Owners of a thermal or night-vision clip-on for a rifle scope often want to look around without the rifle. The clip-on gives an upright, unmagnified picture in nearly parallel light, too small to study by eye. They need a magnifying eyepiece that locks onto the clip-on's own connector and makes a hand-held monocular of it.

It is used outdoors, in rain and darkness, and is fitted by feel. Several people may share it, each with different eyesight. Clip-on and eyepiece, up to 0.6 kg together, hang from a neck strap with two 12 mm webbing ends. The joint must not rattle, the picture must stay upright, and lock and focus must stay where they are left. This is a premium accessory: fit and picture come before cost, but cost still counts.

The connector is fixed. Its body is 48.4 mm in diameter and reaches 5 mm behind five evenly spaced lugs. The lugs are 53.8 mm across, 32° wide at the tip and 40° at the root, with 2.5 mm tip corners. They are 4.4 ± 0.15 mm thick at mid-width. Their front faces slope by 4.5 mm per turn, and 3 mm is free between them and the clip-on's rear face.

| Target or limit | Value |
|---|---|
| Yearly volume | 500 |
| Magnification | 2 to 3 times |
| True field, normal sight, eye 10 mm behind the end | at least 6° |
| Eyesight correction | −5 to +3 dioptres, in under one turn |
| Clip-on's rear face to eye end, at any focus (keeps the face off the clip-on's controls) | 80 to 110 mm |
| Width | at most 85 mm |
| Mass | at most 150 g |
| Locking movement | under a quarter turn |
| Pull on either strap end | 100 N without yielding |
| Hand torque at the ends of travel | lock 4 N·m, focus 2 N·m |
| Water | IPX5 for the space inside the optics |

## Design

## What the brief really loads

The glass carries almost nothing. The hard cases are the strap, the hand and the lugs:

- A 100 N jerk is about 17 times the weight of the hanging 0.6 kg. It must pass from strap to clip-on without going through the optics.
- A hand puts 4 N·m on the lock's stops.
- Lug thickness varies by 0.3 mm in all, yet every connector must end up tight.

## An upright picture within 110 mm

| Choice | Option | Result |
|---|---|---|
| Optics | Two positive lenses, 60 and 25 mm | 85 mm between lenses, and upside down; a relay lens to turn it passes 110 mm, prisms add mass and width |
| | **Positive 60 mm, negative −25 mm** | 60/25 = 2.4x, upright, 35 mm apart; narrower field |
| Lens position | Pair 20 mm further forward | field about 4.5°; fails |
| | **Pair close to the eye** | about 7° |
| Objective | 20 mm diameter | about 18 mm clear, so at best 2·atan(9/174) = 5.9°; fails |
| | **25.4 mm, stock size** | about 7° |

The eye lens lies 5.6 mm under the rim, so the eye is 15.6 mm from it. Seen through both lenses, the eye's image falls 2.4 × (2.4 × 15.6 + 35) = 174 mm behind the objective. The limiting edge is the 23.6 mm tube 19 mm ahead of the objective, so the field to half brightness is 2·atan(11.8/193) = 7.0°.

The 80 mm minimum calls for a barrel longer than the optics need, so its front half is an empty tube. The objective sits deep in it, where the barrel is 28 mm outside. A 27 mm retainer thread there would leave 0.4 mm of wall at its relief. I put the thread near the front, in thicker metal, and reach the lens with a 20.5 mm spacer.

## Tight on every lug

| Lock | Why it wins or loses |
|---|---|
| Whole eyepiece turns into the lugs | the strap eyes stop at a different angle on each clip-on |
| Collar with flat tabs on a fine thread | 0.75 mm pitch closes 0.11 mm in 54°; the lugs vary by 0.3 mm |
| **Collar with ramped tabs on a fine thread** | closes (4.5 + 0.75) × 36/360 = 0.53 mm in 36° |

The lugs pass between five tabs and land in five recesses of the mount flange, which stop them turning. A 48.5 mm bore centres the connector; it is 6.3 mm deep, so the 5 mm body fits. The collar then brings its tabs over the lugs, where they take about 1.7 of the 3 mm free. Ramp and thread slope by 1.6° and 0.25°, so friction holds them. At 2 N·m and a friction of 0.2 the clamp is about 2,000/(25.7 × 0.23 + 27.3 × 0.24) = 160 N. An O-ring under the collar, squeezed 15%, adds drag at every angle.

The threads are not timed. Five stop slots in the collar, 72° apart, shift it in 0.15 mm steps, and the fitter picks the one that locks a master connector nearest 36°. Lugs within tolerance are then tight between about 21° and 51°, inside the 54° stops.

The stop is a screw with a 2 mm dog at 28.1 mm radius. At 4 N·m it takes 142 N on a 1.65 mm lever: 235 N·mm / 0.785 mm³ = 300 MPa, against 450 MPa for A2-70 steel.

## The strap pulls on the flange, not the barrel

Both strap eyes are on the mount flange, so the clip-on's weight never crosses the barrel joint. Each slot starts 1.2 mm outside the collar's rim, which gives 74 mm overall. The bar outside the slot is 1.8 × 3 mm. With 12 mm webbing and the bar's ends taken as free, 50 × (7.75 − 3) = 238 N·mm over 1.56 mm³ gives 150 MPa; 6061-T6 yields at about 275.

A pull along the axis at one eye tips the lock about its far side and puts about 100 × (36 + 21)/(26 + 21) = 120 N on the nearest tab. With only half the lug covered, that is 120 × 1.95 / 3.15 = 75 MPa.

## Eight dioptres in one turn

From −5 to +3 dioptres the eye lens moves 3.7 mm in and 1.7 mm out. I add 0.9 mm at each end for lens tolerance: 7.2 mm. A single-start 0.75 mm thread would need nearly ten turns. A four-start thread of 8 mm lead needs 324°.

Its helix is 6.5°, too near the friction angle of a greased thread to trust. The O-ring that seals the moving stem, squeezed 14%, supplies the drag that holds the setting.

Inward, the dioptre ring meets a barrel shoulder. Outward, the carrier's head meets a lip, so it cannot come out. The thread keeps 4.4 mm of engagement there.

## Keeping the inside dry

O-rings seal the objective, the eye lens and the stem. The space between the lenses is flushed with dry nitrogen through a port in the barrel's neck, hidden under the dioptre ring. It is plugged at mid-stroke, which splits the pressure change between both directions.

## Nine turned pieces, no tooling

At 500 a year a casting die or mould would not pay back. Everything is 6061-T6, cut from bar or tube and anodised black; steel would break the mass limit.

| Piece | Process | What it asks of the shape |
|---|---|---|
| Barrel | turn, drill and tap port | lens seat and focus thread bored from the front; thread reliefs |
| Mount flange | turn, mill, tumble | rounded inside corners; tapped hole plugged for anodising |
| Locking collar | turn, mill, tumble | relief behind the tabs; 2.2 mm gap corners |
| Lens carrier | turn, drill vent, hard anodise 25 µm | lead-in for the seal; the hard coat resists galling |
| Dioptre ring | turn, knurl, drill and tap | knurl proud of its neighbours |
| Eye sleeve | turn, tumble | broken rim |
| Spacer | turn, tumble | seal bevel turned, not parted |
| Two retainers | turn, slot, tumble | chamfered threads, spanner slots |

Bought: both lenses; O-rings 23.5 × 1, 12.5 × 1, 19.5 × 1.5 and 53.5 × 1; one M3 dog-point screw; three M2 × 4 and one M2 × 2 set screws.

## Assembly from the front, then the rear

1. Fit the stem seal in the barrel.
2. Fit seal, eye lens and retainer in the carrier, then screw it in from the front. Its 23 mm head passes the objective's 23.5 mm seat.
3. Add objective, seal, spacer and retainer.
4. Flush and plug.
5. Fit the dioptre ring, its three screws and the eye sleeve.
6. Screw on the flange; add drag ring, collar and stop screw.

Fixed threads get thread locker; moving ones get grease.

## Check against the brief

| Target | Verdict |
|---|---|
| 500 a year | met: no dedicated tooling |
| 2 to 3 times | met: 2.4x, upright |
| Field 6° | met: about 7° to half brightness |
| −5 to +3 dioptres, under one turn | met: about −6 to +4.8 nominal, 324° |
| Eye end 80 to 110 mm | met: 91.5 to 98.7 mm |
| Width 85 mm | met: 74 mm |
| Mass 150 g | estimated 131 g; to be weighed |
| Under a quarter turn | met: 54° between stops |
| Strap 100 N | met by calculation: 150 MPa in the eye, 75 MPa in a tab |
| Lock 4 N·m | dog met by calculation, 300 MPa; the barrel joint's thread locker, loaded when the barrel is held, to be tested |
| Focus 2 N·m | to be tested: the ring's grip on the carrier rests on three M2 screws and the sleeve's clamp |
| No rattle; settings stay | clamped metal to metal; both drags to be tested |
| Fitted by feel | not shown yet: any of five positions will do, and the open stop lines up the gaps, but the connector first meets the collar's tabs, which clear it by only 0.2 mm all round and need a lead-in chamfer; then to be tried in the dark |
| IPX5 | to be tested |
| Cost | not costed |

Weak spots I accept, except rain and grip, which stay open:

- A clip-on with a picture wider than the field loses its edges.
- The steep ramps that absorb lug tolerance make the locking angle differ between clip-ons.
- The lock is not sealed, so rain can reach the objective's front. It needs a seal against the connector, unless the buyer, still to be asked, is content to wipe the lens.
- The collar's rim is smooth, so wet hands must squeeze harder to turn it. A knurl or finger grooves must be added before release.
- Focusing works against trapped gas: about 0.2 bar, or 6 N on the stem, by estimate.

design.py (build123d, millimetres) builds the pieces and their assembly, and ends with product, the parts list, where each made piece names the folder of its shop programs.

FILE: design.py
"""2.4x Galilean eyepiece with a five-tab twist lock, for a thermal or night vision clip-on."""
from math import atan, cos, degrees, radians, sin, sqrt, tan

from build123d import *


# Each piece has its axis on z and its front face at z = 0; z rises toward the eye.
# A profile lists (diameter, z) from front to rear, with a radius where the corner is blended;
# a groove is (floor diameter, z, width); a thread is (diameter, pitch, z from, z to).
EDGE, SEAM = 0.3, 0.2  # edge breaks
FINE, RELIEF = 0.5, 1.3  # pitch of the fixed threads and width of their reliefs
UNDER, OVER = 0.8, 0.2  # a relief's floor under an outside thread and over an inside one
SPANNER_W, SPANNER_DEPTH = 1.5, 0.8  # slots in the threaded rings
GRUB_D, GRUB_PITCH, GRUB_TIP, GRUB_KEY, GRUB_SOCKET = 2, 0.4, 1.5, 0.9, 0.8  # ISO 4026 M2 set screws
CORD, CORD_GROOVE_W, LENS_SQUEEZE, DRAG_SQUEEZE = 1, 1.3, 0.2, 0.15  # O-rings at the lenses and the collar
LENS_PLAY, RUN_PLAY = 0.08, 0.08  # round a stock lens, and in the carrier's fits

# Bayonet: for a connector assumed to have a pilot of 48.4 and five lugs 53.8 across, ramped like the tabs
TABS, PILOT_D, TAB_D, GAP_D = 5, 48.5, 48.8, 54
GAP_MOUTH, GAP_FLOOR, GAP_R = 21, 16.5, 2.2  # half angles of a gap, and its corner radius
LOCK_D, LOCK_LEAD, RAMP_LEAD = 55, 0.75, 4.5  # the collar's thread, and the ramps behind its tabs
LUG_T, LOCK_TURN = 4.4, 54  # the connector's lugs at their middle, and degrees between the collar's stops
LOCKED = 180 / TABS  # nominal lugs are tight here; 0.26 thicker or thinner, they are still half under the tabs
BUMP_ANGLE = -90  # midway between the strap eyes
# Stop screw at the bump, DIN 922: its head seats on the plate and its plain dog runs in the collar
STOP_SCREW_D, STOP_SCREW_PITCH, STOP_SCREW_L, STOP_SCREW_AT = 3, 0.5, 2.5, 28.1
DOG_D, DOG_L, HEAD_D, HEAD_H, HEAD_SLOT_W, HEAD_SLOT_DEPTH = 2, 2.5, 4, 1.8, 0.5, 0.9
STOP_PLAY = 0.1  # round the dog

# Locking collar
COLLAR_D, COLLAR_L, COLLAR_CHAMFER, COLLAR_EDGE, COLLAR_GAP = 60, 11.5, 1, 0.1, 0.3
RIM_T, TAB_T = 2, 1.7  # the front rim as turned, and a tab at the middle of its ramp
RAMP_DROP = 2 * (RIM_T - TAB_T)
RAMP_ANGLE = 360 * RAMP_DROP / RAMP_LEAD
COLLAR_BORE, COLLAR_MOUTH, DRAG_FROM = LOCK_D + OVER, 55.5, 6.8  # the bore rubs on the drag ring
# Five stop slots set the collar in steps of 0.15, so its thread needs no timing: the fitter takes the slot
# with which a master connector is tight nearest LOCKED
STOP_SLOT_W, STOP_SLOT_DEPTH = DOG_D + 2 * STOP_PLAY, 2.5
STOP_SLOT_Z = COLLAR_L - STOP_SLOT_DEPTH
COLLAR_RELIEF = (COLLAR_BORE, RIM_T, 2 * LOCK_LEAD)
COLLAR_THREAD = (LOCK_D, LOCK_LEAD, RIM_T + COLLAR_RELIEF[2], DRAG_FROM)
COLLAR_OUT = [(COLLAR_D - 2 * COLLAR_CHAMFER, 0), (COLLAR_D, COLLAR_CHAMFER), (COLLAR_D, COLLAR_L - COLLAR_EDGE),
              (COLLAR_D - 2 * COLLAR_EDGE, COLLAR_L)]
COLLAR_IN = [(TAB_D, 0), (TAB_D, RIM_T), (LOCK_D, RIM_T), (LOCK_D, DRAG_FROM - 0.5), (COLLAR_BORE, DRAG_FROM),
             (COLLAR_BORE, STOP_SLOT_Z - 0.5), (COLLAR_MOUTH, STOP_SLOT_Z), (COLLAR_MOUTH, COLLAR_L)]

# Mount flange
RECESS_DEPTH, SPIGOT_BORE = 3.8, 50  # the connector's lugs lie in the recesses and cannot turn
RECESS_D, RECESS_FLOOR = 57, 14.5  # the recesses run out through the spigot, in line with the gaps
LEAD_IN_D, LEAD_IN_L = 49.3, 1.5  # 15 degrees, into the pilot bore
FLANGE_AT = TAB_T + LUG_T + LOCK_LEAD * LOCKED / 360 - RECESS_DEPTH
PLATE_Z, PLATE_T = COLLAR_L + COLLAR_GAP - FLANGE_AT, 3
FLOOR_Z, MOUTH_D = 10.1, 28.5
HUB_D, FLANGE_L = 38, 22.1
HUB_BLEND = 2
EYE_W, EYE_REACH, EYE_R, EYE_ROOT_R = 19, 37, 3.5, 3.5  # strap eyes
STRAP_L, STRAP_W, STRAP_R, STRAP_AT = 15.5, 4, 1.8, 33.2
BUMP_R, BUMP_H, BUMP_BLEND = 6, 1.8, 4  # the bump beside the stop screw
JOINT_D, JOINT_L = 33, 5  # thread between flange and barrel
JOINT_Z = FLANGE_L - JOINT_L - 0.5
# The thread runs out into the groove of the drag ring, an O-ring that keeps the collar open or locked
DRAG_GROOVE = (COLLAR_BORE - 2 * (1 - DRAG_SQUEEZE) * CORD, RECESS_DEPTH + 0.8, CORD_GROOVE_W)
FLANGE_LOCK_THREAD = (LOCK_D, LOCK_LEAD, 0, DRAG_GROOVE[1])
FLANGE_NECK = (53, PLATE_Z - DOG_L - SEAM, DOG_L + SEAM)  # room for the stop screw
FLANGE_RELIEF = (JOINT_D + OVER, JOINT_Z, RELIEF)
FLANGE_JOINT_THREAD = (JOINT_D, FINE, JOINT_Z + RELIEF, FLANGE_L)
SPIGOT_OUT = [(LOCK_D - 1, 0), (LOCK_D, 0.5), (LOCK_D, PLATE_Z)]
HUB_OUT = [(LOCK_D, PLATE_Z + PLATE_T), (HUB_D, PLATE_Z + PLATE_T, HUB_BLEND), (HUB_D, FLANGE_L - EDGE),
           (HUB_D - 2 * EDGE, FLANGE_L)]
FLANGE_FRONT_IN = [(SPIGOT_BORE, 0), (SPIGOT_BORE, RECESS_DEPTH), (LEAD_IN_D, RECESS_DEPTH),
                   (PILOT_D, RECESS_DEPTH + LEAD_IN_L), (PILOT_D, FLOOR_Z), (MOUTH_D + 2 * EDGE, FLOOR_Z),
                   (MOUTH_D, FLOOR_Z + EDGE)]
FLANGE_REAR_IN = [(MOUTH_D, JOINT_Z), (JOINT_D, JOINT_Z), (JOINT_D, FLANGE_L - SEAM), (JOINT_D + 2 * SEAM, FLANGE_L)]

# Optics: a stock 1 inch achromat and a 1/2 inch plano-concave lens. They stand as near the eye as the barrel allows,
# which gives a true field of 7 degrees from 10 mm behind the sleeve
OBJECTIVE_F, BACK_FOCUS, OBJECTIVE_D, OBJECTIVE_T, OBJECTIVE_R1, OBJECTIVE_R2 = 60, 54.3, 25.4, 10.5, 41.7, 231
EYE_LENS_F, EYE_LENS_INDEX, EYE_LENS_D, EYE_LENS_T, EYE_LENS_R = -25, 1.52, 12.7, 3, 13
EYE_LENS_EDGE, EYE_LENS_BEVEL = 4.4, 0.15
# -5 to +3 dioptres at the sleeve's rim take 3.7 inward and 1.7 outward; 0.9 more each way allows for the lenses
STROKE_IN, STROKE_OUT = 4.6, 2.6  # from 0 dioptres
STROKE = STROKE_IN + STROKE_OUT
FOCUS_D, FOCUS_CORE, FOCUS_PITCH, FOCUS_STARTS = 23, 21.6, 2, 4  # stub trapezoidal focus thread
FOCUS_TIP, FOCUS_ANGLE, FOCUS_CLEAR = 0.78, 30, 0.3  # groove's floor, flanks, room at the crests
FOCUS_LEAD = FOCUS_PITCH * FOCUS_STARTS
FOCUS_L, FOCUS_RUNOUT = 7, 2.6  # length of the carrier's thread, and run-out of the barrel's
FOCUS_GAP = 1.5  # the dioptre ring stands this far off its inner stop


def sag(radius, d):
    """Height of a lens face of that radius over a circle of diameter d."""
    return radius - sqrt(radius ** 2 - (d / 2) ** 2)


# Objective retainer
RETAINER_D, RETAINER_BORE, RETAINER_L, RETAINER_Z = 27, 24, 3, 7
RETAINER_TO = RETAINER_Z + RETAINER_L
RETAINER_THREAD = (RETAINER_D, FINE, 0, RETAINER_L)
RETAINER_OUT = [(RETAINER_D - 2 * EDGE, 0), (RETAINER_D, EDGE), (RETAINER_D, RETAINER_L - EDGE),
                (RETAINER_D - 2 * EDGE, RETAINER_L)]
RETAINER_IN = [(RETAINER_BORE, 0), (RETAINER_BORE, RETAINER_L)]

# Barrel
BARREL_AT = FLANGE_AT + FLANGE_L - JOINT_L
CONE_D, CONE_END, BEVEL_D, BEVEL_END = 33.4, 11.5, 32, 12.8  # the cone ends in a bevelled shoulder
STEP_D, STEP_END, BARREL_D, SHOULDER_Z = 29.2, 19, 28, 40.5
SKIRT_BORE = 26  # the neck lies under the dioptre ring's skirt
NECK_D = SKIRT_BORE - 0.3
MOUTH_DEPTH = 5.5
CELL_D, SEAT_D, SEAT_Z, NUT_Z = OBJECTIVE_D + LENS_PLAY, 23.5, 39.2, 40  # objective's bore and seat
OBJECTIVE_Z = SEAT_Z + sag(OBJECTIVE_R2, SEAT_D) - OBJECTIVE_T  # front vertex
AFOCAL_Z = OBJECTIVE_Z + OBJECTIVE_T + BACK_FOCUS + EYE_LENS_F - EYE_LENS_T / EYE_LENS_INDEX  # eye lens at 0 dioptres
LIP_Z = NUT_Z + FOCUS_L + STROKE  # the carrier's outer stop
LIP_D, SEAL_D, MOVING_CORD, MOVING_SEAL_BORE = 20.4, 20, 1.5, 19.5
PURGE_Z, PURGE_SCREW_L = LIP_Z + 1.8, 2  # port for dry nitrogen, plugged with sealant at mid-stroke
BARREL_SEAL_GROOVE = (MOVING_SEAL_BORE + 2 * MOVING_CORD, PURGE_Z + 2, 2)
BARREL_L = BARREL_SEAL_GROOVE[1] + 3
BARREL_JOINT_THREAD = (JOINT_D, FINE, 0, JOINT_L - RELIEF)
BARREL_JOINT_RELIEF = (JOINT_D - UNDER, JOINT_L - RELIEF, RELIEF)
BARREL_RETAINER_THREAD = (RETAINER_D, FINE, MOUTH_DEPTH, RETAINER_TO)
BARREL_RETAINER_RELIEF = (RETAINER_D + OVER, RETAINER_TO, RELIEF)
BARREL_RUNOUT = (SEAT_D, LIP_Z - FOCUS_RUNOUT, FOCUS_RUNOUT)
BARREL_HELIX = (FOCUS_D + FOCUS_CLEAR, FOCUS_CORE, NUT_Z - 1, BARREL_RUNOUT[1] + 1)  # floor, crest, from, to
BARREL_FRONT_OUT = [(JOINT_D - 2 * EDGE, 0), (JOINT_D, EDGE), (JOINT_D, JOINT_L), (HUB_D - 2 * SEAM, JOINT_L)]
BARREL_REAR_OUT = [(HUB_D - 2 * SEAM, JOINT_L + EDGE), (CONE_D, CONE_END), (BEVEL_D, BEVEL_END), (STEP_D, BEVEL_END),
                   (STEP_D, STEP_END), (BARREL_D, STEP_END + EDGE), (BARREL_D, SHOULDER_Z - SEAM),
                   (BARREL_D - 2 * SEAM, SHOULDER_Z), (NECK_D, SHOULDER_Z), (NECK_D, BARREL_L - EDGE),
                   (NECK_D - 2 * EDGE, BARREL_L)]
BARREL_IN = [(MOUTH_D + 2 * SEAM, 0), (MOUTH_D, SEAM), (MOUTH_D, MOUTH_DEPTH), (RETAINER_D, MOUTH_DEPTH),
             (RETAINER_D, RETAINER_TO), (RETAINER_D - FINE, RETAINER_TO + RELIEF),
             (CELL_D, RETAINER_TO + RELIEF + LEAD_IN_L),  # lead-in for the lens and its seal
             (CELL_D, SEAT_Z), (SEAT_D, SEAT_Z), (SEAT_D, NUT_Z - EDGE), (FOCUS_CORE + 2 * EDGE, NUT_Z - EDGE),
             (FOCUS_CORE, NUT_Z), (FOCUS_CORE, LIP_Z), (LIP_D, LIP_Z), (LIP_D, PURGE_Z + 0.8), (SEAL_D, PURGE_Z + 1.2),
             (SEAL_D, BARREL_L)]

# Spacer: its bevel wedges an O-ring between the bore and the objective's face, to seal and preload it
SPACER_D, SPACER_BORE, SPACER_APERTURE, SPACER_BEVEL = OBJECTIVE_D - 0.1, 23.6, 23, 0.95
SPACER_L = round(OBJECTIVE_Z + sag(OBJECTIVE_R1, SPACER_APERTURE) - 0.1 - RETAINER_TO, 1)
OBJECTIVE_SEAL_BORE, OBJECTIVE_SEAL_Z = 23.5, RETAINER_TO + SPACER_L - 0.1
SPACER_OUT = [(SPACER_D, 0), (SPACER_D, SPACER_L - SPACER_BEVEL), (SPACER_D - 2 * SPACER_BEVEL, SPACER_L)]
SPACER_IN = [(SPACER_BORE, 0), (SPACER_BORE, SPACER_L - 3), (SPACER_APERTURE, SPACER_L - 2), (SPACER_APERTURE, SPACER_L)]

# Dioptre ring
RING_AT = BARREL_AT + SHOULDER_Z + FOCUS_GAP
KNURL_D, KNURL_FROM, KNURL_TO = 31.2, 2.7, 6.7
KNURL_TEETH, KNURL_DEPTH = 120, 0.35  # straight, 90 degree V teeth
NOTCH_D, NOTCH_Z, BAND_D, BAND_FROM, BAND_TO = 29.8, 7.4, 30.8, 8, 15.5
SLEEVE_BORE, RING_BORE, SKIRT_L = 28, 18, BARREL_L - SHOULDER_Z + EDGE
RING_L, RING_SPIGOT_D = SKIRT_L + 4, SLEEVE_BORE - 0.1
RING_SCREW_L, RING_SCREW_Z, RING_SCREW_ANGLES = 4, SKIRT_L + 2, (0, 120, 240)  # under the sleeve
RING_FRONT_OUT = [(BARREL_D, 0), (KNURL_D, KNURL_FROM), (KNURL_D, KNURL_TO)]
RING_NOTCH = [(NOTCH_D, NOTCH_Z), (BAND_D, BAND_FROM)]
RING_REAR_OUT = [(BAND_D, BAND_TO - SEAM), (BAND_D - 2 * SEAM, BAND_TO), (RING_SPIGOT_D, BAND_TO),
                 (RING_SPIGOT_D, RING_L - SEAM), (RING_SPIGOT_D - 2 * SEAM, RING_L)]
RING_IN = [(SKIRT_BORE, 0), (SKIRT_BORE, SKIRT_L), (RING_BORE + 2 * SEAM, SKIRT_L), (RING_BORE, SKIRT_L + SEAM),
           (RING_BORE, RING_L)]

# Eye sleeve
SLEEVE_AT = RING_AT + BAND_TO
SLEEVE_END_D, SLEEVE_L, SLEEVE_RIM = 33, 14.8, 0.4
WEB_FROM, WEB_TO, CUP_D, END_THREAD_D = RING_L - BAND_TO + EDGE, 13.2, 30, 17.5
SLEEVE_THREAD = (END_THREAD_D, FINE, WEB_FROM, WEB_TO)
SLEEVE_OUT = [(BAND_D - 2 * SEAM, 0), (BAND_D, SEAM), (SLEEVE_END_D, SLEEVE_L - SLEEVE_RIM),
              (SLEEVE_END_D - 2 * SLEEVE_RIM, SLEEVE_L)]
SLEEVE_FRONT_IN = [(SLEEVE_BORE, 0), (SLEEVE_BORE, WEB_FROM), (END_THREAD_D, WEB_FROM)]
SLEEVE_REAR_IN = [(END_THREAD_D, WEB_TO), (CUP_D - 1, WEB_TO), (CUP_D, SLEEVE_L - SLEEVE_RIM),
                  (CUP_D + 2 * SLEEVE_RIM, SLEEVE_L)]

# Lens carrier: a threaded head that stops against the barrel's lip, and a stem that runs in the seal
CARRIER_AT = BARREL_AT + NUT_Z + FOCUS_GAP
CARRIER_L = SLEEVE_AT + WEB_TO - CARRIER_AT
STEM_D, STEM_TO = SEAL_D - RUN_PLAY, RING_AT + SKIRT_L - CARRIER_AT
RING_SEAT_D, RING_SEAT_TO = RING_BORE - RUN_PLAY, RING_AT + RING_L - CARRIER_AT
VENT_D, VENT_Z = 1.5, FOCUS_L + 1.8  # lets the gas pass the greased thread
EYE_LENS_Z = round(BARREL_AT + AFOCAL_Z - STROKE_IN + FOCUS_GAP - CARRIER_AT, 1)
EYE_SEAT_Z, EYE_CELL_D, EYE_SEAL_BORE = EYE_LENS_Z + EYE_LENS_EDGE, EYE_LENS_D + LENS_PLAY, 12.5
EYE_RETAINER_D, EYE_RETAINER_L, NOSE_L = 14, 5.5, 2
EYE_THREAD_FROM, EYE_LEAD_IN_Z = EYE_LENS_Z - EYE_RETAINER_L, EYE_LENS_Z - 1
CARRIER_BORE, APERTURE_D, WINDOW_D = 17.5, 11.5, 15
CARRIER_HELIX = (FOCUS_CORE - FOCUS_CLEAR, FOCUS_D, -1, FOCUS_L + 1)
SCREW_GROOVE_W, SCREW_GROOVE_DEPTH = GRUB_D + 0.2, 0.3  # the ring's set screws bite in here, at any angle
CARRIER_SCREW_GROOVE = (RING_SEAT_D - 2 * SCREW_GROOVE_DEPTH, (STEM_TO + RING_SEAT_TO - SCREW_GROOVE_W) / 2, SCREW_GROOVE_W)
CARRIER_REAR_RELIEF = (END_THREAD_D - UNDER, RING_SEAT_TO, RELIEF)
CARRIER_REAR_THREAD = (END_THREAD_D, FINE, RING_SEAT_TO + RELIEF, CARRIER_L)
CARRIER_LENS_GROOVE = (EYE_LENS_D + 2 * (1 - LENS_SQUEEZE) * CORD, EYE_LENS_Z + 1.4, CORD_GROOVE_W)
CARRIER_INNER_RELIEF = (EYE_RETAINER_D + OVER, EYE_LEAD_IN_Z - RELIEF, RELIEF)
CARRIER_INNER_THREAD = (EYE_RETAINER_D, FINE, EYE_THREAD_FROM, CARRIER_INNER_RELIEF[1])
CARRIER_HEAD = [(FOCUS_D - 2 * EDGE, 0), (FOCUS_D, EDGE)]
CARRIER_OUT = [(FOCUS_D, FOCUS_L - EDGE), (FOCUS_D - 2 * EDGE, FOCUS_L), (STEM_D, FOCUS_L), (STEM_D, STEM_TO - 0.8),
               (STEM_D - 0.5, STEM_TO),  # lead-in for the seal
               (RING_SEAT_D, STEM_TO), (RING_SEAT_D, RING_SEAT_TO), (END_THREAD_D, RING_SEAT_TO),
               (END_THREAD_D, CARRIER_L - EDGE), (END_THREAD_D - 2 * EDGE, CARRIER_L)]
CARRIER_FRONT_IN = [(CARRIER_BORE + 1.5, 0), (CARRIER_BORE, 3), (CARRIER_BORE, EYE_THREAD_FROM - 2),
                    (EYE_RETAINER_D + 1, EYE_THREAD_FROM), (EYE_RETAINER_D, EYE_THREAD_FROM),
                    (EYE_RETAINER_D, EYE_LEAD_IN_Z - RELIEF), (EYE_RETAINER_D - FINE, EYE_LEAD_IN_Z),
                    (EYE_CELL_D, EYE_LENS_Z), (EYE_CELL_D, EYE_SEAT_Z), (APERTURE_D, EYE_SEAT_Z)]
CARRIER_REAR_IN = [(APERTURE_D, EYE_SEAT_Z + 0.8), (WINDOW_D, CARRIER_L)]

# Eye lens retainer
NOSE_D, NOSE_Z, EYE_RETAINER_BORE = EYE_LENS_D - 0.1, EYE_RETAINER_L - NOSE_L, 11
EYE_RETAINER_THREAD = (EYE_RETAINER_D, FINE, 0, NOSE_Z)
EYE_RETAINER_OUT = [(EYE_RETAINER_D - 2 * EDGE, 0), (EYE_RETAINER_D, EDGE), (EYE_RETAINER_D, NOSE_Z - 0.6),
                    (NOSE_D, NOSE_Z), (NOSE_D, EYE_RETAINER_L)]
EYE_RETAINER_IN = [(EYE_RETAINER_BORE, 0), (EYE_RETAINER_BORE, EYE_RETAINER_L)]

FRONT_REST, REAR_REST = FLANGE_AT + PLATE_Z + PLATE_T - SEAM, SLEEVE_AT + SLEEVE_L - SLEEVE_RIM
LEAN, ROLL = degrees(atan((COLLAR_D - SLEEVE_END_D) / 2 / (REAR_REST - FRONT_REST))), -49


def polar(r, angle):
    return r * cos(radians(angle)), r * sin(radians(angle))


def section(outside, inside, grooves=(), inner_grooves=()):
    """Half section of a turned piece, less its grooves."""
    with BuildSketch(Plane.XZ) as half:
        Polygon(*[(d / 2, z) for d, z, *_ in outside + inside[::-1]], align=None)
        for d, z, blend in (p for p in outside if len(p) == 3):
            fillet(half.vertices().sort_by_distance((d / 2, z, 0))[0], blend)
        for side, cuts in ((Align.MIN, grooves), (Align.MAX, inner_grooves)):
            for d, z, width in cuts:
                with Locations((d / 2, z)):
                    Rectangle(d / 2, width, align=(side, Align.MIN), mode=Mode.SUBTRACT)
    return half.sketch


def bayonet(d, half_angle):
    """The opening between the tabs, with five gaps out to diameter d."""
    with BuildSketch() as lobes:
        with BuildLine():
            for a in range(0, 360, 360 // TABS):
                Line(polar(TAB_D / 2, a - GAP_MOUTH), polar(d / 2, a - half_angle))
                CenterArc((0, 0), d / 2, a - half_angle, 2 * half_angle)
                Line(polar(d / 2, a + half_angle), polar(TAB_D / 2, a + GAP_MOUTH))
                CenterArc((0, 0), TAB_D / 2, a + GAP_MOUTH, 360 / TABS - 2 * GAP_MOUTH)
        make_face()
        fillet(lobes.vertices(), GAP_R)
    return lobes.sketch

def tab_ramp():
    """What is milled off the back of one tab; its thin end leads as the collar locks."""
    with BuildPart() as ramp:
        with BuildSketch(Plane.XZ):
            with Locations((GAP_D / 2, 0)):
                Rectangle(GAP_D - TAB_D, RIM_T, align=(Align.MAX, Align.MIN))
        sweep(path=Edge.make_helix(RAMP_LEAD, RAMP_DROP, GAP_D / 2, lefthand=True), is_frenet=True)
    return Pos(0, 0, RIM_T - RAMP_DROP) * Rot(0, 0, LOCKED + RAMP_ANGLE / 2) * ramp.part


def stop_slot():
    """Its round ends cradle the stop screw's dog at 0 and at LOCK_TURN."""
    play = degrees(STOP_PLAY / STOP_SCREW_AT)
    with BuildSketch() as slot:
        SlotArc(CenterArc((0, 0), STOP_SCREW_AT, BUMP_ANGLE - play, 2 * play - LOCK_TURN, mode=Mode.PRIVATE), STOP_SLOT_W)
    return slot.sketch


def plate_outline():
    """The flange's plate with two strap eyes and the bump."""
    with BuildSketch() as plate:
        Circle(COLLAR_D / 2)
        RectangleRounded(2 * EYE_REACH, EYE_W, EYE_R)
        fillet([v for v in plate.vertices() if abs(v.Y) > EYE_W / 4 and abs(v.X) < COLLAR_D / 2], EYE_ROOT_R)
        with Locations(polar(COLLAR_D / 2 + BUMP_H - BUMP_R, BUMP_ANGLE)):
            Circle(BUMP_R)
        fillet([v for v in plate.vertices() if v.Y < -EYE_W and 1 < abs(v.X) < BUMP_R], BUMP_BLEND)
    return plate.sketch


def strap_slots():
    with BuildSketch() as slots:
        with PolarLocations(STRAP_AT, 2):
            RectangleRounded(STRAP_W, STRAP_L, STRAP_R)
    return slots.sketch


def focus_grooves(floor_d, crest_d, z0, z1):
    """The grooves of the right-hand focus thread, each in two lengths; one would cross the x axis at z = 0."""
    depth = 1.2 * (crest_d - floor_d) / 2
    r, floor, mouth = floor_d / 2, FOCUS_TIP / 2, FOCUS_TIP / 2 + abs(depth) * tan(radians(FOCUS_ANGLE / 2))
    with BuildPart() as groove:
        with BuildSketch(Plane.XZ):
            Polygon((r, -floor), (r + depth, -mouth), (r + depth, mouth), (r, floor), align=None)
        sweep(path=Edge.make_helix(FOCUS_LEAD, (z1 - z0) / 2, r), is_frenet=True)
    return [Pos(0, 0, z) * Rot(0, 0, 360 * (z / FOCUS_LEAD + k / FOCUS_STARTS)) * groove.part
            for z in (z0, (z0 + z1) / 2) for k in range(FOCUS_STARTS)]


def radial(r, angle, z):
    """A place at radius r whose z axis points outward."""
    return Rot(0, 0, angle) * Pos(r, 0, z) * Rot(0, 90, 0)


def make_locking_collar():
    with BuildPart() as collar:
        revolve(section(COLLAR_OUT, COLLAR_IN, inner_grooves=[COLLAR_RELIEF]), Axis.Z)
        extrude(bayonet(GAP_D, GAP_FLOOR), RIM_T, dir=(0, 0, 1), mode=Mode.SUBTRACT)
        with PolarLocations(0, TABS):
            add(tab_ramp(), mode=Mode.SUBTRACT)
        with BuildSketch(Plane.XY.offset(STOP_SLOT_Z)):
            with PolarLocations(0, TABS):
                add(stop_slot())
        extrude(amount=STOP_SLOT_DEPTH, dir=(0, 0, 1), mode=Mode.SUBTRACT)
    return collar.part


def make_mount_flange():
    with BuildPart() as flange:
        with BuildSketch(Plane.XY.offset(PLATE_Z)):
            add(plate_outline())
            add(strap_slots(), mode=Mode.SUBTRACT)
        extrude(amount=PLATE_T)
        chamfer(flange.edges().filter_by(Plane.XY), SEAM)
        Hole(GAP_D / 2, FLANGE_L)
        revolve(section(SPIGOT_OUT + HUB_OUT, FLANGE_FRONT_IN + FLANGE_REAR_IN, [DRAG_GROOVE, FLANGE_NECK], [FLANGE_RELIEF]),
                Axis.Z)
        extrude(bayonet(RECESS_D, RECESS_FLOOR), RECESS_DEPTH, dir=(0, 0, 1), mode=Mode.SUBTRACT)
        with Locations((*polar(STOP_SCREW_AT, BUMP_ANGLE), PLATE_Z + PLATE_T)):
            Hole(STOP_SCREW_D / 2, PLATE_T + 1)
    return flange.part


def make_barrel():
    with BuildPart() as barrel:
        revolve(section(BARREL_FRONT_OUT + BARREL_REAR_OUT, BARREL_IN, [BARREL_JOINT_RELIEF],
                        [BARREL_RETAINER_RELIEF, BARREL_RUNOUT, BARREL_SEAL_GROOVE]), Axis.Z)
        add(focus_grooves(*BARREL_HELIX), mode=Mode.SUBTRACT)
        with Locations(radial(NECK_D / 2, 0, PURGE_Z)):
            Hole(GRUB_D / 2, NECK_D / 4)
    return barrel.part


def make_lens_carrier():
    with BuildPart() as carrier:
        revolve(section(CARRIER_HEAD + CARRIER_OUT, CARRIER_FRONT_IN + CARRIER_REAR_IN,
                        [CARRIER_SCREW_GROOVE, CARRIER_REAR_RELIEF], [CARRIER_LENS_GROOVE, CARRIER_INNER_RELIEF]), Axis.Z)
        add(focus_grooves(*CARRIER_HELIX), mode=Mode.SUBTRACT)
        with Locations(radial(STEM_D / 2, 0, VENT_Z)):
            Hole(VENT_D / 2, STEM_D / 4)
    return carrier.part


def make_dioptre_ring():
    with BuildPart() as ring:
        revolve(section(RING_FRONT_OUT + RING_NOTCH + RING_REAR_OUT, RING_IN), Axis.Z)
        with BuildSketch():
            with PolarLocations(KNURL_D / 2, KNURL_TEETH):
                RegularPolygon(KNURL_DEPTH, 4)
        extrude(amount=NOTCH_Z, mode=Mode.SUBTRACT)
        with Locations(*[radial(RING_SPIGOT_D / 2, a, RING_SCREW_Z) for a in RING_SCREW_ANGLES]):
            Hole(GRUB_D / 2, RING_SPIGOT_D / 4)
    return ring.part


def make_eye_sleeve():
    with BuildPart() as sleeve:
        revolve(section(SLEEVE_OUT, SLEEVE_FRONT_IN + SLEEVE_REAR_IN), Axis.Z)
    return sleeve.part


def slotted_ring(outside, inside):
    """A threaded ring with two spanner slots in its front face."""
    with BuildPart() as ring:
        revolve(section(outside, inside), Axis.Z)
        with BuildSketch():
            Rectangle(max(outside)[0] + 1, SPANNER_W)
        extrude(amount=SPANNER_DEPTH, mode=Mode.SUBTRACT)
    return ring.part


def make_objective_retainer():
    return slotted_ring(RETAINER_OUT, RETAINER_IN)


def make_eye_lens_retainer():
    return slotted_ring(EYE_RETAINER_OUT, EYE_RETAINER_IN)


def make_spacer():
    with BuildPart() as spacer:
        revolve(section(SPACER_OUT, SPACER_IN), Axis.Z)
    return spacer.part


def make_objective():
    r, face_d = OBJECTIVE_D / 2, OBJECTIVE_D - 2 * EDGE
    front, rear = sag(OBJECTIVE_R1, face_d), OBJECTIVE_T - sag(OBJECTIVE_R2, face_d)
    with BuildPart() as lens:
        with BuildSketch(Plane.XZ):
            with BuildLine():
                RadiusArc((0, 0), (face_d / 2, front), -OBJECTIVE_R1)
                Polyline((face_d / 2, front), (r, front + EDGE), (r, rear - EDGE), (face_d / 2, rear))
                RadiusArc((face_d / 2, rear), (0, OBJECTIVE_T), -OBJECTIVE_R2)
                Line((0, OBJECTIVE_T), (0, 0))
            make_face()
        revolve(axis=Axis.Z)
    return lens.part


def make_eye_lens():
    with BuildPart() as lens:
        Cylinder(EYE_LENS_D / 2, EYE_LENS_EDGE, align=(Align.CENTER, Align.CENTER, Align.MIN))
        chamfer(lens.edges().filter_by(GeomType.CIRCLE), EYE_LENS_BEVEL)
        with Locations((0, 0, EYE_LENS_T + EYE_LENS_R)):
            Sphere(EYE_LENS_R, mode=Mode.SUBTRACT)
    return lens.part


def make_o_ring(bore, cord):
    with BuildPart() as ring:
        Torus((bore + cord) / 2, cord / 2)
    return ring.part


def make_set_screw(length):
    with BuildPart() as screw:
        Cylinder(GRUB_D / 2, length, align=(Align.CENTER, Align.CENTER, Align.MAX))
        chamfer(screw.edges().sort_by(Axis.Z)[0], (GRUB_D - GRUB_TIP) / 2)
        with BuildSketch():
            RegularPolygon(GRUB_KEY / 2, 6, major_radius=False)
        extrude(amount=-GRUB_SOCKET, mode=Mode.SUBTRACT)
    return screw.part


def make_stop_screw():
    with BuildPart() as screw:
        Cylinder(HEAD_D / 2, HEAD_H, align=(Align.CENTER, Align.CENTER, Align.MIN))
        fillet(screw.edges().sort_by(Axis.Z)[-1], 2 * EDGE)
        Cylinder(STOP_SCREW_D / 2, STOP_SCREW_L, align=(Align.CENTER, Align.CENTER, Align.MAX))
        Cylinder(DOG_D / 2, STOP_SCREW_L + DOG_L, align=(Align.CENTER, Align.CENTER, Align.MAX))
        with BuildSketch(Plane.XY.offset(HEAD_H)):
            Rectangle(HEAD_D + 1, HEAD_SLOT_W)
        extrude(amount=-HEAD_SLOT_DEPTH, mode=Mode.SUBTRACT)
    return screw.part


if __name__ == "__main__":
    height = COLLAR_D / 2 * cos(radians(LEAN)) + FRONT_REST * sin(radians(LEAN))
    pose = Pos(0, 0, height) * Rot(0, 90 + LEAN, 0) * Rot(0, 0, ROLL)

    def at(z):
        return pose * Pos(0, 0, z)

    def middle(groove):
        return groove[1] + groove[2] / 2

    in_mesh = Rot(0, 0, 360 * (CARRIER_AT - BARREL_AT + FOCUS_PITCH / 2) / FOCUS_LEAD)
    ring_screw = make_set_screw(RING_SCREW_L)
    ring_screw_places = [at(RING_AT) * radial(CARRIER_SCREW_GROOVE[0] / 2 + RING_SCREW_L, a, RING_SCREW_Z)
                         for a in RING_SCREW_ANGLES]
    stop_screw_place = at(FLANGE_AT + PLATE_Z + PLATE_T) * Pos(*polar(STOP_SCREW_AT, BUMP_ANGLE))
    purge_place = at(BARREL_AT) * radial(NECK_D / 2 - SEAM, 0, PURGE_Z)

    assembly = Compound(children=[
        at(BARREL_AT) * make_barrel(),  # Barrel-1
        at(FLANGE_AT) * make_mount_flange(),  # Mount flange-1
        at(0) * make_locking_collar(),  # Locking collar-1
        at(FLANGE_AT + middle(DRAG_GROOVE)) * make_o_ring(DRAG_GROOVE[0], CORD),  # Drag ring-1
        stop_screw_place * make_stop_screw(),  # Stop screw-1
        at(BARREL_AT + OBJECTIVE_SEAL_Z) * make_o_ring(OBJECTIVE_SEAL_BORE, CORD),  # Objective seal-1
        at(BARREL_AT + OBJECTIVE_Z) * make_objective(),  # Objective-1
        at(BARREL_AT + RETAINER_TO) * make_spacer(),  # Spacer-1
        at(BARREL_AT + RETAINER_Z) * Rot(0, 0, 90) * make_objective_retainer(),  # Objective retainer-1
        at(BARREL_AT + middle(BARREL_SEAL_GROOVE)) * make_o_ring(MOVING_SEAL_BORE, MOVING_CORD),  # Focus seal-1
        purge_place * make_set_screw(PURGE_SCREW_L),  # Purge screw-1
        at(CARRIER_AT) * in_mesh * make_lens_carrier(),  # Lens carrier-1
        at(CARRIER_AT + middle(CARRIER_LENS_GROOVE)) * make_o_ring(EYE_SEAL_BORE, CORD),  # Eye lens seal-1
        at(CARRIER_AT + EYE_LENS_Z) * make_eye_lens(),  # Eye lens-1
        at(CARRIER_AT + EYE_THREAD_FROM) * make_eye_lens_retainer(),  # Eye lens retainer-1
        at(RING_AT) * make_dioptre_ring(),  # Dioptre ring-1
        *[place * ring_screw for place in ring_screw_places],  # Ring screw
        at(SLEEVE_AT) * make_eye_sleeve(),  # Eye sleeve-1
    ])

    def way(place):
        return list(Plane(place).z_dir)

    def made(folder, male=(), female=()):
        threads = [{"male": t in male, "d": t[0], "pitch": t[1], "from": [0, 0, t[2]], "to": [0, 0, t[3]]}
                   for t in (*male, *female)]
        return {"folder": folder, "material": "aluminium 6061-T6", "finish": "black anodised", "threads": threads}

    origin, rear = list(pose.position), way(pose)
    front = [-v for v in rear]
    focus_in, focus_out = -360 * FOCUS_GAP / FOCUS_LEAD, 360 * (STROKE - FOCUS_GAP) / FOCUS_LEAD
    ring_screws = [f"Ring screw-{k + 1}" for k in range(len(RING_SCREW_ANGLES))]

    product = {
        "name": "Magnifying eyepiece 2.4x with a bayonet collar",
        "yearly": 500,

        "pieces": {
            "Barrel": made("barrel", [BARREL_JOINT_THREAD], [BARREL_RETAINER_THREAD]),
            "Mount flange": made("mount_flange", [FLANGE_LOCK_THREAD], [FLANGE_JOINT_THREAD]),
            "Locking collar": made("locking_collar", female=[COLLAR_THREAD]),
            "Spacer": made("spacer"),
            "Objective retainer": made("objective_retainer", [RETAINER_THREAD]),
            "Lens carrier": made("lens_carrier", [CARRIER_REAR_THREAD], [CARRIER_INNER_THREAD]),
            "Eye lens retainer": made("eye_lens_retainer", [EYE_RETAINER_THREAD]),
            "Dioptre ring": made("dioptre_ring"),
            "Eye sleeve": made("eye_sleeve", female=[SLEEVE_THREAD]),
            "Objective": {"bought": f"coated achromatic lens {OBJECTIVE_D} mm, f {OBJECTIVE_F} mm", "finish": "clear",
                          "material": "glass", "grams": 14},
            "Eye lens": {"bought": f"coated plano-concave lens {EYE_LENS_D} mm, f {EYE_LENS_F} mm", "finish": "clear",
                         "material": "glass", "grams": 1.2},
            "Objective seal": {"bought": f"ORING {OBJECTIVE_SEAL_BORE}x{CORD}", "material": "rubber NBR"},
            "Eye lens seal": {"bought": f"ORING {EYE_SEAL_BORE}x{CORD}", "material": "rubber NBR"},
            "Focus seal": {"bought": f"ORING {MOVING_SEAL_BORE}x{MOVING_CORD}", "material": "rubber NBR"},
            "Drag ring": {"bought": f"ORING {DRAG_GROOVE[0]:g}x{CORD}", "material": "rubber NBR"},
            "Stop screw": {"bought": f"DIN 922 pan head screw with dog point, A2-70, M{STOP_SCREW_D}x{STOP_SCREW_L}",
                           "material": "stainless steel 304", "finish": "blackened steel",
                           "threads": [{"male": True, "d": STOP_SCREW_D, "pitch": STOP_SCREW_PITCH,
                                        "from": [0, 0, 0], "to": [0, 0, -STOP_SCREW_L]}]},
            "Ring screw": {"bought": f"ISO4026 M{GRUB_D}x{RING_SCREW_L}", "material": "stainless steel 304"},
            "Purge screw": {"bought": f"ISO4026 M{GRUB_D}x{PURGE_SCREW_L}", "material": "stainless steel 304"},
        },
        "bodies": {
            "frame": ["Barrel-1", "Mount flange-1", "Drag ring-1", "Stop screw-1", "Objective seal-1", "Objective-1",
                      "Spacer-1", "Objective retainer-1", "Focus seal-1", "Purge screw-1"],
            "collar": ["Locking collar-1"],
            "eyepiece": ["Lens carrier-1", "Eye lens seal-1", "Eye lens-1", "Eye lens retainer-1", "Dioptre ring-1",
                         *ring_screws, "Eye sleeve-1"],
        },
        "joins": [
            ["Mount flange-1", "Barrel-1", "glue"],
            ["Stop screw-1", "Mount flange-1", "glue"],
            ["Objective retainer-1", "Barrel-1", "glue"],
            ["Purge screw-1", "Barrel-1", "glue"],
            ["Eye lens retainer-1", "Lens carrier-1", "glue"],
            *[[name, "Dioptre ring-1", "glue"] for name in ring_screws],
            ["Eye sleeve-1", "Lens carrier-1", "glue"],
        ],
        "joints": [  # both threads and their O-rings run in damping grease
            {"name": "lock", "type": "screw", "on": "frame", "moves": "collar", "at": origin, "axis": rear,
             "pitch": LOCK_LEAD, "range": [0, LOCK_TURN], "holds_by": ["Drag ring-1", "Locking collar-1"]},
            {"name": "focus", "type": "screw", "on": "frame", "moves": "eyepiece", "at": origin, "axis": rear,
             "pitch": FOCUS_LEAD, "range": [focus_in, focus_out], "holds_by": ["Focus seal-1", "Lens carrier-1"]},
        ],
        "stops": [
            {"joint": "lock", "at": 0, "between": ["Stop screw-1", "Locking collar-1"]},
            {"joint": "lock", "at": LOCK_TURN, "between": ["Stop screw-1", "Locking collar-1"]},
            {"joint": "focus", "at": focus_in, "between": ["Dioptre ring-1", "Barrel-1"]},
            {"joint": "focus", "at": focus_out, "between": ["Lens carrier-1", "Barrel-1"]},
        ],
        "order": [
            {"put": ["Barrel-1"]},
            {"put": ["Focus seal-1"], "from": rear, "travel": 6},
            {"group": "carrier", "steps": [
                {"put": ["Lens carrier-1"]},
                {"put": ["Eye lens seal-1"], "from": front, "travel": 28},
                {"put": ["Eye lens-1"], "from": front, "travel": 30},
                {"put": ["Eye lens retainer-1"], "from": front, "travel": 25},
            ]},
            {"put": ["@carrier"], "from": front, "travel": 75, "lead": FOCUS_LEAD, "at": origin},
            {"put": ["Objective-1"], "from": front, "travel": 45},
            {"put": ["Objective seal-1"], "from": front, "travel": 35},
            {"put": ["Spacer-1"], "from": front, "travel": 35},
            {"put": ["Objective retainer-1"], "from": front, "travel": 15},
            {"put": ["Purge screw-1"], "from": way(purge_place), "travel": 5},
            {"put": ["Dioptre ring-1"], "from": rear, "travel": 32},
            *[{"put": [name], "from": way(place), "travel": 6} for name, place in zip(ring_screws, ring_screw_places)],
            {"put": ["Eye sleeve-1"], "from": rear, "travel": 15},
            {"put": ["Mount flange-1"], "from": front, "travel": 10},
            {"put": ["Drag ring-1"], "from": front, "travel": 10},
            {"put": ["Locking collar-1"], "from": front, "travel": 15},
            {"put": ["Stop screw-1"], "from": rear, "travel": 8},
        ],
        "show": [
            {"move": {"lock": LOCKED}, "seconds": 1},
            {"move": {"focus": focus_out}, "seconds": 1.5},
            {"move": {"focus": focus_in}, "seconds": 1.8},
            {"move": {"focus": 0}, "seconds": 0.7},
            {"move": {"lock": 0}, "seconds": 1},
        ],
        "stands": False,
        "spec": {
            "ip": 55,  # meant as IPX5, for the room between the lenses only; the bayonet has no seal
            "loads": [
                {"on": "Mount flange-1", "newtons": 100, "way": list(Plane(pose).x_dir),  # the strap
                 "at": list((at(FLANGE_AT) * Pos(EYE_REACH - 1, 0, PLATE_Z + PLATE_T / 2)).position)},
                {"joint": "lock", "newton_metres": 4},  # a whole hand against the stops
                {"joint": "focus", "newton_metres": 2},
            ],
        },
    }
